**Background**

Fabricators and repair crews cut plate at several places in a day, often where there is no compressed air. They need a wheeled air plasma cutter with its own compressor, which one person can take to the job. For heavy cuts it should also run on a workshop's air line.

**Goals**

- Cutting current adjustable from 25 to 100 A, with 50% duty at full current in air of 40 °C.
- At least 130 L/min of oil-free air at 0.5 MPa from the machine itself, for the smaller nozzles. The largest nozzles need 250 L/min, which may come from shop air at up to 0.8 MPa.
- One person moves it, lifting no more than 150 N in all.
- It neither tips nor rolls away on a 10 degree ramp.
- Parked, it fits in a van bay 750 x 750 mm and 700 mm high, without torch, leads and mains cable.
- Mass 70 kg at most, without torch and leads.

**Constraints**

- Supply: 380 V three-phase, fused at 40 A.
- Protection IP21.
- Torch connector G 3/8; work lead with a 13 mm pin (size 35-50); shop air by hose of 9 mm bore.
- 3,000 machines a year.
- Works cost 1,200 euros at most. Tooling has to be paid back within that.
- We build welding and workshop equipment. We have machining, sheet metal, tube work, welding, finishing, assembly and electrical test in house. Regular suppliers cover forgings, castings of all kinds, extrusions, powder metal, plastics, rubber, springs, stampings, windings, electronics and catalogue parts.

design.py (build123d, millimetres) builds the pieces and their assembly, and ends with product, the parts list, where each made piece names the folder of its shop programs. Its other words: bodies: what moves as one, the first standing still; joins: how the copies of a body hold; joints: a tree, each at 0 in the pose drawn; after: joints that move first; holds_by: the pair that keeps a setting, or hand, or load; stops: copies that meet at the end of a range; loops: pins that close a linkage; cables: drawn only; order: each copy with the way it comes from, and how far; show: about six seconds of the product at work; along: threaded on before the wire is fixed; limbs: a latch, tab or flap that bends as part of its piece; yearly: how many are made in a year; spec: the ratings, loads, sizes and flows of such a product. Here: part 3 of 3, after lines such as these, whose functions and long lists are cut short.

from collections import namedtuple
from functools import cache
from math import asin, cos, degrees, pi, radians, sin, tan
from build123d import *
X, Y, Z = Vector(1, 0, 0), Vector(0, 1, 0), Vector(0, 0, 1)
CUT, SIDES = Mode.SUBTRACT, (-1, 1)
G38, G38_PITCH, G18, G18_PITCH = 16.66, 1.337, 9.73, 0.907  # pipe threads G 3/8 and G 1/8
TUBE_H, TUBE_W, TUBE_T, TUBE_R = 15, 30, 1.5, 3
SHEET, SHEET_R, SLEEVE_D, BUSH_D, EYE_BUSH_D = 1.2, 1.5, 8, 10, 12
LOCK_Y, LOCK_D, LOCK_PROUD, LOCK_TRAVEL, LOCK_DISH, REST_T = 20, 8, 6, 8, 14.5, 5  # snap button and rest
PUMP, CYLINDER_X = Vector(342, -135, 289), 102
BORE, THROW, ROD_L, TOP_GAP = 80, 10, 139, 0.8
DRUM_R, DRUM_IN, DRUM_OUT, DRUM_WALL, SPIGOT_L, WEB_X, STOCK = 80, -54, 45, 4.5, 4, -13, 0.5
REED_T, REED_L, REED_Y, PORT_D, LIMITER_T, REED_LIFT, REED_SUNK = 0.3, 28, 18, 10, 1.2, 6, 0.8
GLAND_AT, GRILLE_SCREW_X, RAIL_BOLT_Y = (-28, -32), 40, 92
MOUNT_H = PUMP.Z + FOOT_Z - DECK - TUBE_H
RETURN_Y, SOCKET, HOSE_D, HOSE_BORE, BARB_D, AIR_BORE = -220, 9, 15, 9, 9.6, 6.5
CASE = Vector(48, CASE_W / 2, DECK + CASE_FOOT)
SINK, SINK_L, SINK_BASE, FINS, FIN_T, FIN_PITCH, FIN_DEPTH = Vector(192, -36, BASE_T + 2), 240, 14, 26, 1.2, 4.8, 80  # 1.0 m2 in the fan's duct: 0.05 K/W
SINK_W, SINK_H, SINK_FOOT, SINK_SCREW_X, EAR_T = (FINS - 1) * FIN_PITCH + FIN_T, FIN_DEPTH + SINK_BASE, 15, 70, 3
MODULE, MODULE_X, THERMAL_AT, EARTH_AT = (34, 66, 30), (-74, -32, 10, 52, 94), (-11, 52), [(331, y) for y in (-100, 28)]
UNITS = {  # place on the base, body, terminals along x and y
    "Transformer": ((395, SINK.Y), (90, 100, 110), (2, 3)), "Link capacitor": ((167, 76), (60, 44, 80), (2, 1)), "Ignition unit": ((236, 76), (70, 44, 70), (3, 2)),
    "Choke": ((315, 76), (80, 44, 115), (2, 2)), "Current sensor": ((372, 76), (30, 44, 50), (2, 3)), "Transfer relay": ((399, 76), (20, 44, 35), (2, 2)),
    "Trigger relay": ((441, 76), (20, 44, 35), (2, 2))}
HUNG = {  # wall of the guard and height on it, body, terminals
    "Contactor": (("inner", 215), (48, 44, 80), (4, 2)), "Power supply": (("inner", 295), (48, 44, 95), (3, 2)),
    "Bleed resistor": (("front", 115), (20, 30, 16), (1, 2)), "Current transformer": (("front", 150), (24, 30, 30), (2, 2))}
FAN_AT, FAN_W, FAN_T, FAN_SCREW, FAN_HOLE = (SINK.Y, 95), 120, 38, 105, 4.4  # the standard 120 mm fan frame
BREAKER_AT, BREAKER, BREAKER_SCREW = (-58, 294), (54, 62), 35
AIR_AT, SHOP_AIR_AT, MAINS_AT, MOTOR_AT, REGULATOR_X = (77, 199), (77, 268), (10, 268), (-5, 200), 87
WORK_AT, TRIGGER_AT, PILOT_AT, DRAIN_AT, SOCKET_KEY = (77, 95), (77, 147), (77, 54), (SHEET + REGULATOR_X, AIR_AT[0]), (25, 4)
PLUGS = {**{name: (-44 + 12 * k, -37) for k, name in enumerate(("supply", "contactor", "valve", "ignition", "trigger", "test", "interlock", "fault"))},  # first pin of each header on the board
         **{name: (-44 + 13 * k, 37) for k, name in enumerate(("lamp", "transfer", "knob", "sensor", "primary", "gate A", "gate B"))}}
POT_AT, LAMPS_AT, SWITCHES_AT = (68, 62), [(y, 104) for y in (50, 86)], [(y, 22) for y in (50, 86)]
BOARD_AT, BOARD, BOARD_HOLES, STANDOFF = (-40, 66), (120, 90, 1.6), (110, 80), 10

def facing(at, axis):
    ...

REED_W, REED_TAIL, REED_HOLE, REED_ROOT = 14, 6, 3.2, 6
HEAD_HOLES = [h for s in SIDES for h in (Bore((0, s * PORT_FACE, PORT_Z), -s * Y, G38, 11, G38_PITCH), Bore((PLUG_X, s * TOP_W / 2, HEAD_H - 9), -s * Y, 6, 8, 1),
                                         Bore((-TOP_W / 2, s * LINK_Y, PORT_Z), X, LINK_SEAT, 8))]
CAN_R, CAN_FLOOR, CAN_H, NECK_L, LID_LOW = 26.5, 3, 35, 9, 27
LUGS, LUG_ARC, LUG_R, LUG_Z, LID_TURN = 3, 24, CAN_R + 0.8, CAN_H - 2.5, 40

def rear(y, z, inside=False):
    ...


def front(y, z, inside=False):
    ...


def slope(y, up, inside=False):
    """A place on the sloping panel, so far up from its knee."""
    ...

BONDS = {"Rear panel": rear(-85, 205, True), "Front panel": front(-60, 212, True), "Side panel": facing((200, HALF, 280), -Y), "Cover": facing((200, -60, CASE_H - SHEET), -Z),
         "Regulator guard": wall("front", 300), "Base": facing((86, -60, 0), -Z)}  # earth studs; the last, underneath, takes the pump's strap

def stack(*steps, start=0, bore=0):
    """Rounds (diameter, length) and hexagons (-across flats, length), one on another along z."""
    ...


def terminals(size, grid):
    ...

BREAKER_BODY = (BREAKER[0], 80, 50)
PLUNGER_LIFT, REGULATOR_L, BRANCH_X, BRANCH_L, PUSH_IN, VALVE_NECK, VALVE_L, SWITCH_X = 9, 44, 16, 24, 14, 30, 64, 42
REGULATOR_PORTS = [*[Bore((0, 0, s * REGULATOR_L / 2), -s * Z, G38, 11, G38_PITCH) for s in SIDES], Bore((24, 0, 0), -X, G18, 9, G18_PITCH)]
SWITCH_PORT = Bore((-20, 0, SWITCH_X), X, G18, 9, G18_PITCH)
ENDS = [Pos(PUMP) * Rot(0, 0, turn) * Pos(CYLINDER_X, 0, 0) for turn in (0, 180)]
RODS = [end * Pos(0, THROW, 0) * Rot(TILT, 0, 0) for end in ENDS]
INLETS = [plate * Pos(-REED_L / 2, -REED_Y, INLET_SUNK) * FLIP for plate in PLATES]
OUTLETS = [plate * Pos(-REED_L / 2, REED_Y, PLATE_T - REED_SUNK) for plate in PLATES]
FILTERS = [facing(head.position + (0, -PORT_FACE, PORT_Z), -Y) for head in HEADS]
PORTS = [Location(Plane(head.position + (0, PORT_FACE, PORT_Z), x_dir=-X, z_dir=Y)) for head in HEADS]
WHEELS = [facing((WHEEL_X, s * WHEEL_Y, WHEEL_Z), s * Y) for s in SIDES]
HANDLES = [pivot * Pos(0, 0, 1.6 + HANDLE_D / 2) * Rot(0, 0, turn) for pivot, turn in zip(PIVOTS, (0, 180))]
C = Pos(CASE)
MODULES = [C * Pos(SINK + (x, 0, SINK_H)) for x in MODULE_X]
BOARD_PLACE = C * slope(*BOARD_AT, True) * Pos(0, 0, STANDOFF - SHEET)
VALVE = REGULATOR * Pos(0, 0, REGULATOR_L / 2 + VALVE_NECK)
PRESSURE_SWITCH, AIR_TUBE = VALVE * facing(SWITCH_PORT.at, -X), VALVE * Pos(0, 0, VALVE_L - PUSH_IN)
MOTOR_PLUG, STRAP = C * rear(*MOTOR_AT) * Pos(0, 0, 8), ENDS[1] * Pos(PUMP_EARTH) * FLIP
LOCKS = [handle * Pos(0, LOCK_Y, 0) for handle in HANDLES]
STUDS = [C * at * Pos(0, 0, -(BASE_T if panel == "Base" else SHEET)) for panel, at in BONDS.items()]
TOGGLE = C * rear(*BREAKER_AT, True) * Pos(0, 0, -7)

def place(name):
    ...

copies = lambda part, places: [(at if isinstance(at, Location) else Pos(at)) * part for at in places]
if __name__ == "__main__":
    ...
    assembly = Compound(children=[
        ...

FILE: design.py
        *copies(stack((13, 14), (6, 9), (3, 10), start=-14 - SHEET), [C * slope(*at) for at in SWITCHES_AT]),  # Air switch
        *copies(stack((-10, 3.2), bore=6), [C * slope(*at) for at in SWITCHES_AT]),  # Switch nut
        *copies(stack((-16, 5), bore=10), [C * at for at in (slope(*POT_AT), *[slope(*at, True) for at in LAMPS_AT], front(*PILOT_AT, True))]),  # Small nut
    ])


def n(name, *numbers):
    return [f"{name}-{k}" for k in numbers]


def every(name, count):
    return n(name, *range(1, count + 1))


def put(names, way=None, travel=60):
    return {"put": [names] if isinstance(names, str) else names, **({"from": way, "travel": travel} if way else {})}


def group(name, *steps):
    return {"group": name, "steps": list(steps)}


def made(material, finish, *names, **more):
    return {name: {"folder": name.lower().replace(" ", "_"), "material": material, "finish": finish, **more} for name in names}


def buy(what, finish="zinc steel", material="mild steel S235", **more):
    return {"bought": what, "finish": finish, "material": material, **more}


def male(d, pitch, z0, z1):
    return {"male": True, "d": d, "pitch": pitch, "from": [0, 0, z0], "to": [0, 0, z1]}


def female(d, pitch, z0, z1):
    return {**male(d, pitch, z0, z1), "male": False}


def tapped(holes):
    return [{"male": False, "d": h.d, "pitch": h.pitch, "from": h.at, "to": Vector(h.at) + h.along * h.depth} for h in holes if h.pitch]


def leads(at, size, grid):
    return [((at * Pos(t)).position, Plane(at).z_dir) for t in terminals(size, grid)]


def tags(at, z, *across, way=-1):
    return [((at * Pos(x, 0, z)).position, way * Plane(at).z_dir) for x in across]

def pins(plug, count=2):
    return tags(BOARD_PLACE * Pos(*PLUGS[plug]), BOARD[2], *[2.5 * k for k in range(count)], way=1)


def cable(d, colour, *through):
    return {"d": d, "finish": f"{colour} rubber", "through": [["frame", Vector(at), Vector(way).normalized()] for at, way in through]}


def wires(d, colour, starts, ends):
    """Single cores, each in a bow over the units on the base."""
    bow = lambda a, u, b, v: ((a + b + 30 * (u + v)) / 2 + Z * max(0, CASE.Z + 145 - (a.Z + b.Z + 30 * (u.Z + v.Z)) / 2), b - a)
    return [cable(d, colour, (a, u), bow(a, u, b, v), (b, -v)) for (a, u), (b, v) in zip(starts, ends)]


def earth_wire(d, stud, at, way):
    """Rises from its stud on the base to above the heat sink."""
    return cable(d, "yellow", (stud, Z), (stud + 125 * Z, Z), (at, -way))


BLACK, ORANGE, STEEL, S355, DC01, DX51D, PLASTIC = "#262626 paint", "#f0621e paint", "mild steel S235", "structural steel S355", "steel DC01", "galvanised steel DX51D", "PA6-GF30 V0"

PIECES = {
    **made(STEEL, BLACK, "Near hoop", "Far hoop", "Guard rail", "Leg", "Axle block", "Axle", "Cross member", "Pump rail", "End bar", "Roof bar",
           "Handle stop", "Handle rest", "Handle", "Motor shell"), **made(S355, BLACK, "Near bracket", "Far bracket"),
    **made(DC01, BLACK, "Spares box", "Base", "Rear panel", "Front panel", "Regulator guard"), **made(DC01, ORANGE, "Canopy", "Cover", "Side panel"),
    **made(DX51D, "zinc steel", "Sink bracket", "Fan duct"),
    **made("PP", "black plastic", "Hub", "Filter lid"), **made("PA6-GF30", "black plastic", "Fan", "Left fan", "Grille"),
    **made("PA6-GF30", "black plastic", "Filter can", threads=[male(G38, G38_PITCH, -NECK_L, 0)]),
    **made("rubber NR", "#333333 rubber", "Tyre", "Grip"), **made("silicone", "red rubber", "Head gasket"),
    **made("aluminium A380", "aluminium", "Crankcase", "Spacer", "Rod", "Piston cap"), **made("aluminium A380", "#151515 paint", "Head", threads=tapped(HEAD_HOLES)),
    **made("aluminium 6061-T6", "aluminium", "Link tube"), **made("aluminium 6061-T6", "black anodised aluminium", "Barrel", "Valve plate"),  # the barrel is hard-anodised
    **made("aluminium 6061-T4", "aluminium", "Coil"), **made("aluminium 6063-T6", "aluminium", "Heat sink"),
    **made("steel C45", "steel", "Shaft"), **made("sintered steel", "steel", "Eccentric"),
    **made("PTFE", "dark grey plastic", "Cup", flexible=True),  # the true grade is PTFE with 25% carbon and graphite
    **made("stainless spring steel 301", "stainless steel", "Reed", flexible=True), **made("stainless steel 304", "stainless steel", "Keeper", "Limiter"),
    **made("FR4", "green plastic", "Control board"),
    **{name: {"bought": size, "finish": "blackened steel"} for name, size in {
        "Wheel bolt": "ISO4017 M12x20", "Frame bolt": "ISO4017 M6x25", "End bolt": "ISO4017 M6x40", "Roof bolt": "ISO4017 M6x22", "Pivot bolt": "ISO4017 M6x45",
        "Pivot nut": "ISO7040 M6", "Head screw": "ISO4762 M6x80", "Set screw": "ISO4026 M8x16", "Cover screw": "TAPPING 4.2x9.5", "Panel screw": "TAPPING 4.2x9.5",
        "Bulkhead nut": "ISO4035 M16x1.5", "Case bolt": "ISO4017 M6x30", "Cooling fan screw": "ISO7045 M4x45"}.items()},
    **{name: {"bought": size} for name, size in {
        "Canopy screw": "ISO7045 M5x8", "Nylon washer": "NYLON M6", "Wave washer": "DIN137 M6", "Mount screw": "ISO4762 M6x8", "Tie rod": "ROD M5x130",
        "Tie nut": "ISO7040 M5", "Main inner ring": "BEARING 6204", "Main outer ring": "BEARING 6204", "Pinch screw": "ISO4762 M5x20", "Cap screw": "ISO10642 M6x16",
        "Reed screw": "ISO7380 M3x6", "Port plug": "ISO4017 M6x6", "Fan screw": "ISO4762 M5x12",
        "Grille screw": "ISO7045 M4x10", "Motor gland": "GLAND M16", "Clip bolt": "ISO4017 M6x12", "Clinch nut": "CLINCH M6", "Earth stud": "STUD M6x20",
        "Earth nut": "ISO4032 M6", "Bonding stud": "STUD M4x12", "Bonding nut": "ISO4032 M4", "Base screw": "TAPPING 4.2x9.5", "Module screw": "ISO4762 M5x10", "Lock nut": "ISO4035 M20x1.5", "Standoff": "STANDOFF M3x10",
        "Board screw": "ISO7045 M3x6", "Small nut": "ISO4035 M10x0.75", "Switch nut": "ISO4035 M6x0.75", "Guard screw": "TAPPING 4.2x9.5", "Sink screw": "TAPPING 4.2x9.5", "Strap screw": "ISO7045 M5x10",
        "Cooling fan nut": "ISO10511 M4"}.items()},
    "Barrel seal": buy("ORING 81.5x2", "black rubber", "rubber FKM"), "Link seal": buy("ORING 15x1.5", "black rubber", "rubber FKM"),
    "Leg plug": buy("ribbed non-slip tube foot 60 x 30", "black rubber", "rubber NR"), "Member plug": buy("ribbed tube plug 30 x 15", "black plastic", "HDPE"),  # ribs drawn smooth
    "Tube insert": buy("weld-in threaded tube insert 30 x 15 M6", threads=[female(6, 1, 0, -7)]),
    "Weld bush": buy("weld-in threaded bush M6, 10 x 15", "steel", threads=[female(6, 1, 0, TUBE_H)]), "Eye nut": buy("weld-in threaded bush M8, 12 x 15", "steel", threads=[female(8, 1.25, 0, TUBE_H)]),
    "Lock spring": buy("spring snap button 8 mm for 25 x 1.5 tube", "black plastic", "PA6"), "Lock button": buy("spring snap button 8 mm for 25 x 1.5 tube"),
    "Strap lug": buy("ring terminal M5 with serrated washer", material="copper"),
    "Lifting eye": buy("lifting eye bolt DIN 580 M8", "blackened steel", threads=[male(8, 1.25, 0, -13)]),
    "Sleeve": buy("spacer sleeve 8 x 6.4 x 13.3"), "Long sleeve": buy("spacer sleeve 8 x 6.4 x 28.3"),
    "Earth lug": buy("ring terminal M6 with serrated washer", material="copper"), "Bonding lug": buy("ring terminal M4 with serrated washer", material="copper"),
    "Case foot": buy("spacer 20 x 6.6 x 9", "blackened steel"), "Wheel washer": buy("large washer ISO 7093 M12", "blackened steel"), "Fan washer": buy("large washer ISO 7094 M5"),
    "Rubber mount": buy("rubber bobbin mount 25 x 30, stud M6 x 10, female M6", "black rubber", "rubber NR", threads=[male(6, 1, MOUNT_H, MOUNT_H + 10), female(6, 1, 0, 8)]),
    "Stator": buy("wound motor stator 380 V 1.5 kW three-phase four-pole with thermal protector and earth tag", "copper", grams=7000),
    "Key": buy("parallel key DIN 6885 A 5 x 5 x 20", "steel", "steel C45"), "Bearing shim": buy("shim ring DIN 988 37 x 47 x 1", "steel"),
    "Bearing spring": buy("bearing preload wave washer 37 x 47, free height 3", "blackened steel", "spring steel"),  # drawn flat at its fitted height
    "Rotor": buy("squirrel-cage rotor 90 x 70", "steel", grams=2900),
    **dict.fromkeys(("Rod inner ring", "Rod outer ring"), buy("sealed ball bearing 6908 40 x 62 x 12", "steel", "bearing steel 100Cr6")),
    "Filter element": buy("open-cell foam filter element 36 x 18, 40 long when free", "yellow foam", "foam"),  # drawn squeezed by a quarter, as fitted
    "Blanking plug": buy("blanking plug M16 x 1.5", "aluminium", "aluminium 6061-T6", threads=[male(16, 1.5, 0, -8)]),
    "Relief valve": buy("safety valve G3/8 8 bar", "brass", "brass CW617N", threads=[male(G38, G38_PITCH, 0, -9)]),
    "Elbow": buy("hose elbow G3/8 x 9", "brass", "brass CW617N", threads=[male(G38, G38_PITCH, 0, -9)]),
    "Union": buy("compression union 10 mm tube x 9 hose", "brass", "brass CW617N"),
    "Bulkhead fitting": buy("bulkhead compression fitting 10 mm tube x 9 hose", "brass", "brass CW617N", threads=[male(16, 1.5, 0, 24)]),
    "Outlet hose": buy("braided hot air hose 9 x 15 20 bar 200 C", "black rubber", "silicone", tube=HOSE_D), "Air hose": buy("air hose 9 x 15 20 bar", "black rubber", "rubber EPDM", tube=HOSE_D),
    "Hose clamp": buy("worm-drive hose clamp 10-16", "stainless steel", "stainless steel 304"), "Coil clip": buy("stand-off spring pipe clip 10 mm", material="spring steel", flexible=True),
    "Air tube": buy("polyamide air tube 10 x 7", "blue plastic", "PA12"), "Drain tube": buy("drain tube 7.5 x 11", "clear", "TPU", tube=11),
    "Shop air tube": buy("polyamide air tube 10 x 7", "blue plastic", "PA12"),
    "Shuttle valve": buy("bulkhead shuttle valve G3/8, inlets for 9 hose and 10 tube", "aluminium", "aluminium 6061-T6",
                         threads=[male(20, 1.5, 0, -14), male(G38, G38_PITCH, REGULATOR_X - REGULATOR_L / 2, REGULATOR_X - REGULATOR_L / 2 + 10)]),
    "Shop air nipple": buy("bulkhead elbow, 9 mm hose nipple x 10 push-in", "brass", "brass CW617N", grams=110, threads=[male(20, 1.5, 0, -14)]),
    "Regulator": buy("filter-regulator G3/8 0.2 to 0.7 MPa with automatic drain", "dark grey paint", "aluminium A380", grams=350, threads=tapped(REGULATOR_PORTS)),
    "Gauge": buy("pressure gauge 40 mm G1/8 1 MPa, back entry", "black plastic", "ABS", grams=50, threads=[male(G18, G18_PITCH, 0, -7)]),
    "Pressure switch": buy("pressure switch G1/8, closes at 0.35 MPa", "brass", "brass CW617N", threads=[male(G18, G18_PITCH, 0, -7)]),
    "Valve body": buy("solenoid valve G3/8 24 V 5 W normally closed", "brass", "brass CW617N", grams=350, threads=[male(G38, G38_PITCH, -VALVE_NECK, -VALVE_NECK - 10), *tapped([SWITCH_PORT])]),
    "Valve plunger": buy("solenoid valve G3/8 24 V 5 W normally closed", "stainless steel", "stainless steel 430"),
    **{name: buy(what, "black plastic", PLASTIC, grams=grams, threads=[male(20, 1.5, 0, -length)]) for name, what, grams, length in (
        ("Work socket", "insulated welding socket 35-50", 80, 24),
        ("Trigger socket", "torch trigger socket 2 pins", 30, 24), ("Cable gland", "cable gland M20 for 10 to 14 mm cable, with strain relief", 15, 12))},
    "Motor socket": buy("panel socket 3 poles and earth 400 V 16 A, touch-proof", "black plastic", PLASTIC, grams=25, threads=[male(20, 1.5, 0, -16), female(16, 1, 8, 0)]),
    "Motor plug": buy("angled screw-lock plug 3 poles and earth 400 V 16 A, with clamp for 6 to 10 mm cable", "black plastic", PLASTIC, grams=30, threads=[male(16, 1, 0, -6)]),
    "Pilot post": buy("insulated pilot arc terminal 30 A", "red plastic", PLASTIC, grams=20, threads=[male(10, 0.75, 0, -18)]),
    "Air switch": buy("miniature toggle switch 30 V 3 A", threads=[male(6, 0.75, -SHEET, 9 - SHEET)]),  # one runs the air alone, the other stops the pump for shop air; drawn in one piece
    **{name: buy(what, "dark grey plastic", PLASTIC, grams=grams) for name, what, grams in (
        ("Input bridge", "three-phase bridge rectifier module 1600 V 75 A with inrush limiter", 170),
        ("IGBT module", "IGBT half-bridge module 1200 V 100 A with isolated 24 V gate driver and 1 uF snubber capacitor", 240),
        ("Diode module", "fast diode half-bridge module 1200 V 150 A", 160), ("Transformer", "ferrite transformer 20 kHz 540 V to 300 V 22 kVA at 60% duty, with thermal cut-out", 4300),
        ("Choke", "output choke 120 A 0.3 mH with thermal cut-out", 2300), ("Link capacitor", "film capacitor 100 uF 800 V", 300), ("Bleed resistor", "metal-clad resistor 47k 25 W", 20),
        ("Power supply", "power supply 380 V to 24 V 75 W with fuse and a second, isolated 24 V output", 450), ("Current transformer", "current transformer 1:500 100 A 20 kHz", 40),
        ("Contactor", "three-pole compact motor starter with 24 V coil, 4 A overload, short-circuit and phase-sequence trip", 380),
        ("Ignition unit", "high-frequency ignition unit 24 V with pilot relay and resistor", 600), ("Transfer relay", "reed current relay 120 A, closes at 10 A", 50),
        ("Trigger relay", "interface relay 24 V with line filter, 4 kV from coil to contact", 40), ("Current sensor", "Hall current sensor 150 A, 15 V supply, 0 to 4 V in 5 us", 100),
        ("Cooling fan", "axial fan 120 x 38 24 V 30 W", 370), ("Breaker lever", "three-pole circuit breaker 400 V 40 A", 10))},
    "Torch connector": buy("insulated plasma torch connector G3/8 120 A", "black plastic", PLASTIC, grams=90, threads=[female(G38, G38_PITCH, 22, 11), male(20, 1.5, 0, -24)]),
    "Breaker": buy("three-pole circuit breaker 400 V 40 A", "light grey plastic", PLASTIC, grams=340),
    "Thermal switch": buy("thermal cut-out switch 85 C with M4 stud", "aluminium", "aluminium 6061-T6", threads=[male(4, 0.7, 0, -6)]),
    "Potentiometer": buy("potentiometer 10k", threads=[male(10, 0.75, -SHEET, 8 - SHEET)]), "Potentiometer shaft": buy("potentiometer 10k"),
    "Knob": buy("push-on control knob 32 mm for a 6 mm D shaft", "black plastic", "ABS"),
    **{name: buy(f"panel lamp {volts} V with LED, M10", f"{colour} clear", "PC", threads=[male(10, 0.75, 0, -20)]) for name, volts, colour in (("Lamp", 24, "green"), ("Fault lamp", 15, "yellow"))},
}


# ---- Wiring
transformer, link, ignition, choke, sensor, transfer, relay, contactor, supply, bleed, primary = [leads(place(name), *sizes) for name, (_, *sizes) in (UNITS | HUNG).items()]
bridge, left_leg, right_leg, diode_a, diode_b = [leads(at, MODULE, grid) for at, grid in zip(MODULES, ((2, 3), (2, 3), (2, 3), (1, 3), (1, 3)))]
breaker = leads(C * rear(*BREAKER_AT, True), BREAKER_BODY, (3, 2))
mains_in, motor_out = (C * rear(*MAINS_AT)).position, tags(C * rear(*MOTOR_AT), -16, -6, -2, 2, 6)
motor_in, earth = (ENDS[1] * Pos(GLAND_AT[0], -DRUM_R, GLAND_AT[1])).position, [CASE + (*at, 20) for at in EARTH_AT]
trigger, bonds = tags(C * front(*TRIGGER_AT), -24, -4, 4), [tags(at, 12, 0, way=1)[0] for at in STUDS]
thermal, pressure = tags(C * Pos(SINK + (*THERMAL_AT, SINK_H)), 12, -3, 3, way=1), tags(PRESSURE_SWITCH, 33, -4, 4, way=1)
air_test, air_source = [tags(C * slope(*at), -14 - SHEET, -3, 3) for at in SWITCHES_AT]
CABLES = [  # the mains cable is cut short, and torch and work lead are left off
    cable(14, "black", (mains_in + (-95, -100, 0), Y), (mains_in + (-95, -70, 0), Y), (mains_in - 25 * X, X), (mains_in + 12 * X, X)),
    *wires(4, "brown", [(mains_in + 12 * X, X)] * 3, breaker[3:]), earth_wire(4, earth[0], mains_in + 12 * X, X),
    *wires(4, "brown", breaker[:3], bridge[::2]), *wires(2.5, "brown", breaker[:3] + breaker[:2], contactor[:3] + supply[::3]),
    *wires(4, "red", [bridge[1], link[0], left_leg[0]], [link[0], left_leg[0], right_leg[0]]), *wires(4, "blue", [bridge[5], link[1], left_leg[2]], [link[1], left_leg[2], right_leg[2]]),
    *wires(2, "red", link, bleed), *wires(6, "black", [left_leg[4], primary[1], right_leg[4], *transformer[1::4]], [primary[0], *transformer[::4], diode_a[1], diode_b[1]]),
    # The sensor lies in the electrode's lead, so that it reads the pilot arc too; the transfer relay lies in the work lead
    *wires(8, "red", [diode_a[0], diode_b[0], transfer[1]], [diode_b[0], transfer[0], *tags(C * front(*WORK_AT), -24, 0)]),
    *wires(8, "black", [diode_a[2], diode_b[2], sensor[1], choke[1], ignition[2]], [diode_b[2], sensor[0], choke[0], ignition[1], *tags(C * front(*AIR_AT) * Pos(0, -7.5, 0), -24, 0)]),
    *wires(3, "red", [diode_b[0], ignition[5]], [ignition[4], *tags(C * front(*PILOT_AT), -18, 0)]),
    *wires(2, "red", supply[1::3] * 2, pins("supply") + tags(C * rear(*FAN_AT, True) * facing((0, FAN_W / 2, 2.4), Y), 0, -3, 3, way=1)),
    *wires(2, "white", [supply[2], trigger[1], relay[1]], [trigger[0], relay[0], supply[5]]),  # the trigger works a relay from a supply of its own
    *wires(2, "blue", [pin for plug in ("contactor", "valve", "ignition", "trigger", "test", "interlock", "transfer", "primary", "lamp", "fault") for pin in pins(plug)],
           [air_source[0], contactor[7], *tags(VALVE * facing((0, 0, 20), Y), 48, -5, 5, way=1), *ignition[::3], *relay[2:], *air_test, thermal[0], pressure[0],
            *transfer[2:], *primary[2:], *[tag for at in LAMPS_AT for tag in tags(C * slope(*at), -20, -2, 2)]]),
    *wires(2, "blue", [air_source[1], *pins("sensor", 3), *pins("knob", 3)], [contactor[3], *sensor[2:5], *tags(C * slope(*POT_AT), -12 - SHEET, -5, 0, 5)]),
    *wires(2, "blue", [thermal[1], transformer[3], choke[3]], [transformer[2], choke[2], pressure[1]]),  # three thermal cut-outs and the pressure switch in one loop
    *wires(2, "grey", pins("gate A", 3) + pins("gate B", 3), left_leg[1::2] + right_leg[1::2]),
    *[earth_wire(3, earth[1], *end) for end in (*bonds[:-1], motor_out[3])], *wires(2.5, "black", contactor[4:7], motor_out[:3]),
    cable(9, "black", ((MOTOR_PLUG * Pos(26, 0, 11)).position, -Y), ((28, 10, 345), (1, -3, -1)), ((60, -22, 316), (2, -0.5, -1)), ((175, -18, 266), (4, 0, -1)),
          (motor_in + 22 * Y, -Y), (motor_in - 15 * Y, -Y), (motor_in + (12, -35, 0), X)),
    cable(2.5, "yellow", (STRAP.position - Z, Y), ((240, -75, 204), (-1, 2, 0)), ((215, -42, 208), (-3, 0.5, -1)), ((160, -45, 176), (-2, 1, -1)), ((136, 0, 163), Y), ((C * BONDS["Base"]).position - (0, 4.5, 1.5), Y)),
]


def side(k):
    """One welded side of the frame."""
    out, name = SIDES[k - 1] * Y, ("Near", "Far")[k - 1]
    extra = [put("Guard rail-1", -Y), put("Spares box-1", Z, 90)] if k == 1 else []
    return group(f"{name} side", put(f"{name} hoop-1"), put([*n("Weld bush", k, k + 2, k + 4), f"Eye nut-{k}"], Z, 20), put(n("Leg", k, k + 2), -Z), put(f"Axle block-{k}", -Z), put(f"Axle-{k}", out),
                 group(f"{name} handle bracket", put(f"{name} bracket-1"), put(f"Handle stop-{k}", -out)), put(f"@{name} handle bracket", -X), *extra,
                 put(n("Leg plug", k, k + 2), -Z), put(f"Long sleeve-{k}", out))


def pump_end(k):
    """A crankcase with its piston and barrel; the rod's eye is still open."""
    out = X if k == 1 else -X
    throw = Z.cross(out)
    return group(f"end {k}", put(f"Crankcase-{k}"), put(("Bearing shim-1", "Bearing spring-1")[k - 1], -out),
                 group(f"piston {k}", put(f"Rod-{k}"), put(f"Pinch screw-{k}", Plane(RODS[k - 1]).y_dir * -1),
                       *[put(f"{name}-{k}", Plane(RODS[k - 1]).z_dir) for name in ("Cup", "Piston cap", "Cap screw")]),
                 {"put": [f"@piston {k}"], "path": [-THROW * throw, 200 * Z]}, put(f"Barrel-{k}", Z))


def pump_top(k):
    """What closes one end. The bearing is pressed on its eccentric on the bench, and slides into the open eye; the pinch screw is then tightened through its key hole."""
    out = X if k == 1 else -X
    return [group(f"crank {k}", put(f"Eccentric-{k}"), put([f"Rod inner ring-{k}", f"Rod outer ring-{k}"], -out)), put(f"@crank {k}", out, 80), put(f"Set screw-{k}", Z.cross(out), 80),
            put(FANS[k - 1], out), *[put(f"{name}-{k}", out) for name in ("Fan washer", "Fan screw", "Grille")],
            put(f"Spacer-{k}", Z), group(f"valves {k}", put(f"Valve plate-{k}"), put([f"Reed-{k}", f"Barrel seal-{k}"], -Z), put(f"Keeper-{k}", -Z), put(f"Reed screw-{k}", -Z),
                                         put(f"Reed-{k + 2}", Z), put(f"Limiter-{k}", Z), put(f"Reed screw-{k + 2}", Z)), put(f"@valves {k}", Z)]


def bonded(panel):
    """A panel with its earth stud, lug and nut."""
    k, inward = list(BONDS).index(panel) + 1, Plane(BONDS[panel]).z_dir
    return [put(f"{panel}-1"), put(f"Bonding stud-{k}", -inward, 20), put(f"Bonding lug-{k}", inward, 20), put(f"Bonding nut-{k}", inward, 20)]


NORMAL, FANS = Plane(slope(0, 0)).z_dir, ["Fan-1", "Left fan-1"]
ORDER = [
    side(1), put("@Near side"), group("end bar", put("End bar-1"), put("Tube insert-1", -Y), put("Tube insert-2", Y), put("Handle rest-1", Z)), put("@end bar", Y), put("End bolt-1", -Y),
    side(2), put("@Far side", Y), put("End bolt-2", Y),
    *[step for k, bushes in ((1, [11]), (2, [7, 8]), (3, [9, 10])) for step in (group(f"member {k}", put(f"Cross member-{k}"), put(n("Weld bush", *bushes), Z, 20)), put(f"@member {k}", Z, 30))],
    put(n("Member plug", 1, 3, 5), -Y), put(n("Member plug", 2, 4, 6), Y),
    put(every("Sleeve", 6), Z, 20), put(every("Frame bolt", 6), Z, 40),
    *[step for k, s in zip((1, 2), SIDES) for step in (
        group(f"wheel {k}", put(f"Hub-{k}"), put(f"Tyre-{k}", s * Y)), put(f"@wheel {k}", s * Y), put(f"Wheel washer-{k}", s * Y), put(f"Wheel bolt-{k}", s * Y))],
    group("power source", *bonded("Base"), put(every("Clinch nut", 4), Z), put(every("Earth stud", 2), -Z), put(every("Earth lug", 2), Z), put(every("Earth nut", 2), Z),
          group("sink", put("Heat sink-1"), put("Sink bracket-1", -Y), put("Sink bracket-2", Y), put(n("Sink screw", 3, 5), -Y), put(n("Sink screw", 4, 6), Y), put("Fan duct-1", Z), put(n("Sink screw", 1, 2), Z),
                put(["Input bridge-1", *every("IGBT module", 2), *every("Diode module", 2), "Thermal switch-1"], Z), put(every("Module screw", 10), Z)),
          put("@sink", Z), put(n("Base screw", 15, 16, 17, 18), Z), put([f"{name}-1" for name in UNITS], Z), put(every("Base screw", 14), Z),
          group("rear", *bonded("Rear panel"), group("inlets", put("Shuttle valve-1"), put("Shop air tube-1", Z), put("Shop air nipple-1", Z)), put("@inlets", X), put(n("Lock nut", 1, 2), -X),
                put(["Cooling fan-1", "Regulator-1"], X), put(["Breaker-1", "Breaker lever-1"], X), put([*every("Cooling fan screw", 4), *n("Panel screw", 3, 4), "Cable gland-1", "Motor socket-1"], -X),
                put([*every("Cooling fan nut", 4), *n("Lock nut", 3, 4)], X)),
          put("@rear", -X, 170), put(n("Panel screw", 1, 2), -X),
          group("guard", *bonded("Regulator guard"), put([f"{name}-1" for name in HUNG][:2], -Y), put([f"{name}-1" for name in HUNG][2:], X), put(every("Guard screw", 4), Y), put(n("Guard screw", 5, 6, 7, 8), -X)),
          put("@guard", Z, 360), put(n("Panel screw", 7, 8), -X), put(["Valve body-1", "Valve plunger-1"], X), put("Pressure switch-1", -Y, 20), put("Air tube-1", X), put("Drain tube-1", -Z, 140),
          group("front", *bonded("Front panel"), put(every("Standoff", 4), NORMAL), put("Control board-1", -NORMAL, 30), put(every("Board screw", 4), -NORMAL), put(every("Air switch", 2), -NORMAL),
                put(["Potentiometer-1", "Potentiometer shaft-1"], -NORMAL), put(["Lamp-1", "Fault lamp-1", "Small nut-1", *every("Switch nut", 2)], NORMAL), put(n("Small nut", 2, 3), -NORMAL), put("Knob-1", NORMAL),
                put(["Torch connector-1", "Work socket-1", "Trigger socket-1", "Pilot post-1"], X), put([*n("Lock nut", 5, 6, 7), "Small nut-4"], -X)), put("@front", X), put(n("Panel screw", 5, 6), X),
          group("cover", *bonded("Cover")), put("@cover", Z, 400), put(every("Cover screw", 3), -Y), put(n("Cover screw", 4, 5), Z)),

    put(every("Case foot", 4), Z), {"put": ["@power source"], "path": [10 * X, 420 * Z]}, put(n("Sleeve", 15, 16, 17, 18), -Z), put(every("Case bolt", 4), -Z),

    group("pump", pump_end(1), put("@end 1"), group("rotor", put("Shaft-1"), put("Rotor-1", X, 200), *[step for k, s in ((1, 1), (2, -1)) for step in (
              put([f"Main inner ring-{k}", f"Main outer ring-{k}"], s * X, 80), put(f"Key-{k}", s * Y))]), put("@rotor", -X, 150),
          group("stator", put("Motor shell-1"), put("Stator-1", X, 120)), put("@stator", -X, 220), put(every("Tie rod", 4), -X), pump_end(2), put("@end 2", -X, 150),
          *[{"put": n("Tie nut", k, k + 1), "path": [10 * a * X, 60 * b * Y]} for k, a, b in ((1, -1, -1), (3, -1, 1), (5, 1, -1), (7, 1, 1))], *pump_top(1), *pump_top(2),
          put(["Blanking plug-1", *n("Grille screw", 1, 4)], -Y), put(["Motor gland-1", *n("Grille screw", 2, 3)], Y),
          group("heads", put("Head-1"), *[step for k in (1, 2) for step in (
              group(f"link {k}", put(f"Link tube-{k}"), put(f"Link seal-{2 * k - 1}", -X), put(f"Link seal-{2 * k}", X)), put(f"@link {k}", -X))],
              put("Head-2", -X), put(every("Head gasket", 2), -Z)), put("@heads", Z), put(every("Head screw", 8), Z, 90),
          put(n("Port plug", 1, 4), -Y), put([*n("Port plug", 2, 3), "Relief valve-1", "Elbow-1"], Y), *[put(every(name, 2), -Y) for name in ("Filter can", "Filter element")],
          *[{**put(f"Filter lid-{k}", -Y), "turn": {"at": at.position, "axis": -Y, "angle": LID_TURN}} for k, at in enumerate(FILTERS, 1)], put("Strap lug-1", -Z), put("Strap screw-1", -Z),
          put(every("Rubber mount", 4), -Z), put(every("Pump rail", 2), -Z), put(every("Mount screw", 4), -Z)),
    put("@pump", Z, 420), put("Motor plug-1", -X, 10), *[put(n(name, 7, 8, 9, 10), Z, 30) for name in ("Sleeve", "Frame bolt")],
    put("Bulkhead fitting-1", X), put("Bulkhead nut-1", -X), {"put": ["Coil-1"], "path": [12 * X, 420 * Z]}, put("Coil clip-1", -Y, 30), put("Clip bolt-1", Z, 20), put("Union-1", X, 30),
    put("Hose clamp-1", X, 30), put("Hose clamp-2", Z, 30), put("Outlet hose-1", X + Z),
    group("air hose", put("Air hose-1"), put(n("Hose clamp", 3, 4), X)), put("@air hose", -X),
    put(every("Roof bar", 2), -Y, 560), put(n("Sleeve", 11, 12, 13, 14), Z), put(every("Roof bolt", 4), Z), put("Canopy-1", Z, 90), put([*every("Canopy screw", 4), *every("Lifting eye", 2)], Z),
    *[step for k, s in zip((1, 2), SIDES) for step in (
        group(f"handle {k}", put([f"Lock spring-{k}", f"Lock button-{k}"]), {**put(f"Handle-{k}", -s * Y), "aside": {f"Lock button-{k}": -LOCK_TRAVEL * Z}}, put(f"Grip-{k}", -s * Y, 130)),
        put(f"Nylon washer-{k}", -s * Y), put(f"@handle {k}", -s * Y, 40), put(f"Wave washer-{k}", -X, 30),
        put(f"Pivot bolt-{k}", Z), put(f"Pivot nut-{k}", -Z))],
    group("side", *bonded("Side panel")), {"put": ["@side"], "path": [38 * Y, 45 * Z, 120 * Y]}, put(n("Cover screw", *range(6, 16)), Y), put("Gauge-1", Y),
]
LOCKED = [  # thread locker, which also seals: screw, how many, what it goes into, how many of those, how many in a row go into one
    ("Cap screw", 2, "Rod", 2, 1), ("Pinch screw", 2, "Rod", 2, 1), ("Set screw", 2, "Eccentric", 2, 1), ("Fan screw", 2, "Shaft", 1, 1), ("Reed screw", 4, "Valve plate", 2, 1),
    ("Port plug", 4, "Head", 2, 2), ("Grille screw", 4, "Crankcase", 2, 2), ("Wheel bolt", 2, "Axle", 2, 1), ("Mount screw", 4, "Rubber mount", 4, 1), ("Frame bolt", 10, "Weld bush", 10, 1)]
REEDS = [f"{kind} reed {k}" for kind in ("inlet", "outlet") for k in (1, 2)]

product = {
    "name": "Air plasma cutter with twin-cylinder compressor",
    "yearly": 3000,
    "pieces": PIECES,
    "bodies": {
        "frame": ["Near hoop-1"],
        "crank": ["Shaft-1", "Rotor-1", *FANS, *[c for name in ("Main inner ring", "Key", "Eccentric", "Set screw", "Rod inner ring", "Fan washer", "Fan screw") for c in every(name, 2)]],
        **{f"{body} {k}": [f"{name}-{k}" for name in names] for k in (1, 2) for body, names in (
            ("piston", ("Rod", "Rod outer ring", "Pinch screw", "Cup", "Piston cap", "Cap screw")), ("wheel", ("Hub", "Tyre")), ("handle", ("Handle", "Grip", "Lock spring")), ("button", ("Lock button",)))},
        "knob": ["Potentiometer shaft-1", "Knob-1"], "breaker": ["Breaker lever-1"], "plunger": ["Valve plunger-1"]},
    "joins": [
        *[[f"{a}-{k}", f"{b}-{k}", how] for k in (1, 2) for a, b, how in (
            ("Axle", "Axle block", "weld"), ("Tyre", "Hub", "press"), ("Grip", "Handle", "press"), ("Lock spring", "Handle", "press"),
            ("Rod inner ring", "Eccentric", "press"), ("Rod outer ring", "Rod", "clamp"), ("Filter lid", "Filter can", "snap"))],
        *[[part, f"{name} hoop-1", how] for k, name in ((1, "Near"), (2, "Far")) for part, how in (
            (f"Leg-{k}", "weld"), (f"Leg-{k + 2}", "weld"), (f"Axle block-{k}", "weld"), (f"{name} bracket-1", "weld"), *[(nut, "weld") for nut in (f"Eye nut-{k}", *n("Weld bush", k, k + 2, k + 4))])],
        *[[f"Main outer ring-{k}", f"Crankcase-{k}", "press"] for k in (1, 2)],  # a push fit, J7; shim, balls and wave washer hold the rings along the shaft
        *[[f"Bonding stud-{k}", f"{panel}-1", "press"] for k, panel in enumerate(BONDS, 1)], *[[part, "End bar-1", "weld"] for part in (*every("Tube insert", 2), "Handle rest-1")],
        ["Guard rail-1", "Near hoop-1", "weld"], ["Spares box-1", "Near hoop-1", "weld"], ["Handle stop-1", "Near bracket-1", "weld"], ["Handle stop-2", "Far bracket-1", "weld"],
        *[[f"Member plug-{k}", f"Cross member-{(k + 1) // 2}", "press"] for k in range(1, 7)],
        *[[f"Leg plug-{k}", f"Leg-{k}", "press"] for k in range(1, 5)],
        *[[f"Weld bush-{k}", f"Cross member-{m}", "weld"] for k, m in zip(range(7, 12), (2, 2, 3, 3, 1))],
        *[[part, host, "press"] for host, parts in {
            "Motor shell-1": ["Stator-1"], "Shaft-1": ["Rotor-1", *every("Main inner ring", 2)], "Base-1": [*every("Clinch nut", 4), *every("Earth stud", 2)],
            "Front panel-1": every("Standoff", 4), "Potentiometer shaft-1": ["Knob-1"], "Regulator-1": ["Drain tube-1"]}.items() for part in parts],
        *[[fitting, tube, "press"] for tube, fittings in (("Air tube-1", ("Valve body-1", "Torch connector-1")), ("Shop air tube-1", ("Shuttle valve-1", "Shop air nipple-1")))
          for fitting in fittings],  # push-in fittings, each with a collet and an O-ring
        *[[f"{name}-{k}", f"{host}-{(k - 1) // each % hosts + 1}", "glue"] for name, count, host, hosts, each in LOCKED for k in range(1, count + 1)],
        *[[fitting, host, "glue"] for fitting, host in (  # thread sealant
            ("Relief valve-1", "Head-1"), ("Elbow-1", "Head-2"), ("Pressure switch-1", "Valve body-1"), *[(part, "Regulator-1") for part in ("Shuttle valve-1", "Valve body-1", "Gauge-1")])],
        *[[fitting, "Coil-1", "crimp"] for fitting in ("Union-1", "Bulkhead fitting-1")],  # a nut crimps a ferrule onto the tube, both drawn as part of the fitting
        ["Coil clip-1", "Coil-1", "clamp"],
        *[join for k, (barb, tube) in enumerate((("Union-1", "Outlet hose-1"), ("Elbow-1", "Outlet hose-1"), ("Bulkhead fitting-1", "Air hose-1"), ("Shuttle valve-1", "Air hose-1")), 1)
          for join in ([tube, barb, "press"], [f"Hose clamp-{k}", tube, "clamp"])]],
    "joints": [
        {"name": "motor", "type": "hinge", "on": "frame", "moves": "crank", "at": PUMP, "axis": X},
        *[joint for k in (1, 2) for joint in (
            {"name": f"rod {k}", "type": "hinge", "on": "crank", "moves": f"piston {k}", "at": RODS[k - 1].position, "axis": X},
            {"name": f"wheel {k}", "type": "hinge", "on": "frame", "moves": f"wheel {k}", "at": WHEELS[k - 1].position, "axis": Y},
            {"name": f"handle {k}", "type": "hinge", "on": "frame", "moves": f"handle {k}", "at": HANDLES[k - 1].position, "axis": -SIDES[k - 1] * Z, "range": [0, 90],
             "holds_by": [f"Wave washer-{k}", f"Handle-{k}"], "after": {f"lock {k}": LOCK_TRAVEL, **({"lock 1": LOCK_TRAVEL, "handle 1": 90} if k == 2 else {})}},
            {"name": f"lock {k}", "type": "slide", "on": f"handle {k}", "moves": f"button {k}", "at": LOCKS[k - 1].position, "axis": -Z, "range": [0, LOCK_TRAVEL],
             "holds_by": [f"Lock button-{k}", f"Lock spring-{k}"]})],
        {"name": "current", "type": "hinge", "on": "frame", "moves": "knob", "at": (C * slope(*POT_AT)).position, "axis": NORMAL, "range": [-135, 135], "holds_by": ["Potentiometer shaft-1", "Potentiometer-1"]},
        {"name": "mains", "type": "hinge", "on": "frame", "moves": "breaker", "at": TOGGLE.position, "axis": Y, "range": [0, 50], "holds_by": ["Breaker lever-1", "Breaker-1"]},
        {"name": "valve", "type": "slide", "on": "frame", "moves": "plunger", "at": (VALVE * Pos(0, 0, 20)).position, "axis": Z, "range": [0, PLUNGER_LIFT], "holds_by": ["Valve plunger-1", "Valve body-1"]}],  # a spring inside shuts it, and its coil holds it open
    "stops": [{"joint": f"handle {k}", "at": 90, "between": [f"Handle-{k}", f"Handle stop-{k}"]} for k in (1, 2)]
    + [{"joint": "handle 1", "at": 0, "between": ["Grip-1", "Grip-2"]}, {"joint": "handle 2", "at": 0, "between": ["Grip-2", "Handle rest-1"]}],
    # A piston has no pin: its cup slides and rocks in the barrel, as a pin would in a slot
    "loops": [{"between": ["frame", f"piston {k}"], "type": "slot", "at": (RODS[k - 1] * Pos(0, 0, ROD_L)).position, "axis": X, "along": Z} for k in (1, 2)],
    "limbs": [{"name": name, "of": f"Reed-{k}", "box": [[REED_ROOT, -REED_W, -1], [2 * REED_L, REED_W, 1]], "at": (at * Pos(REED_ROOT, 0, REED_T)).position,
               "axis": -Plane(at).y_dir, "range": [0, REED_LIFT]} for k, (name, at) in enumerate(zip(REEDS, INLETS + OUTLETS), 1)],
    "cables": CABLES,
    # Each side is coated after its welds; the coil's nuts and the hose clamps are tightened last
    "order": ORDER,
    "spec": {"size": [None, 677, 597], "grams": 61000, "volts": 380, "watts": 18000, "ip": 21, "mates": [["Torch connector-1", "G3/8"]],
             "loads": [{"in": name, "bar": 8} for name in ("Head-1", "Barrel-1", "Coil-1")] + [{"joint": "motor", "newton_metres": 26}],
             "flows": [{"of": "air", "bar": 8, "in": PORTS[0].position - 20 * Y, "out": (C * front(*AIR_AT)).position + 18 * X, "open": {"valve": PLUNGER_LIFT}, "shut": {"valve": 0}, "bore": 6}]},
    "show": [*[step for k in (1, 2) for step in ({"move": {f"lock {k}": LOCK_TRAVEL}, "seconds": 0.2}, {"move": {f"handle {k}": 90}, "seconds": 0.7}, {"move": {f"lock {k}": 0}, "seconds": 0.1})],
             {"move": {"mains": 50, "current": 90}, "seconds": 0.6}, {"light": True, "seconds": 0.3},
             {"move": {"valve": PLUNGER_LIFT}, "seconds": 0.3}, {"move": {"motor": 1440}, "seconds": 3.2, "steady": True}],
}
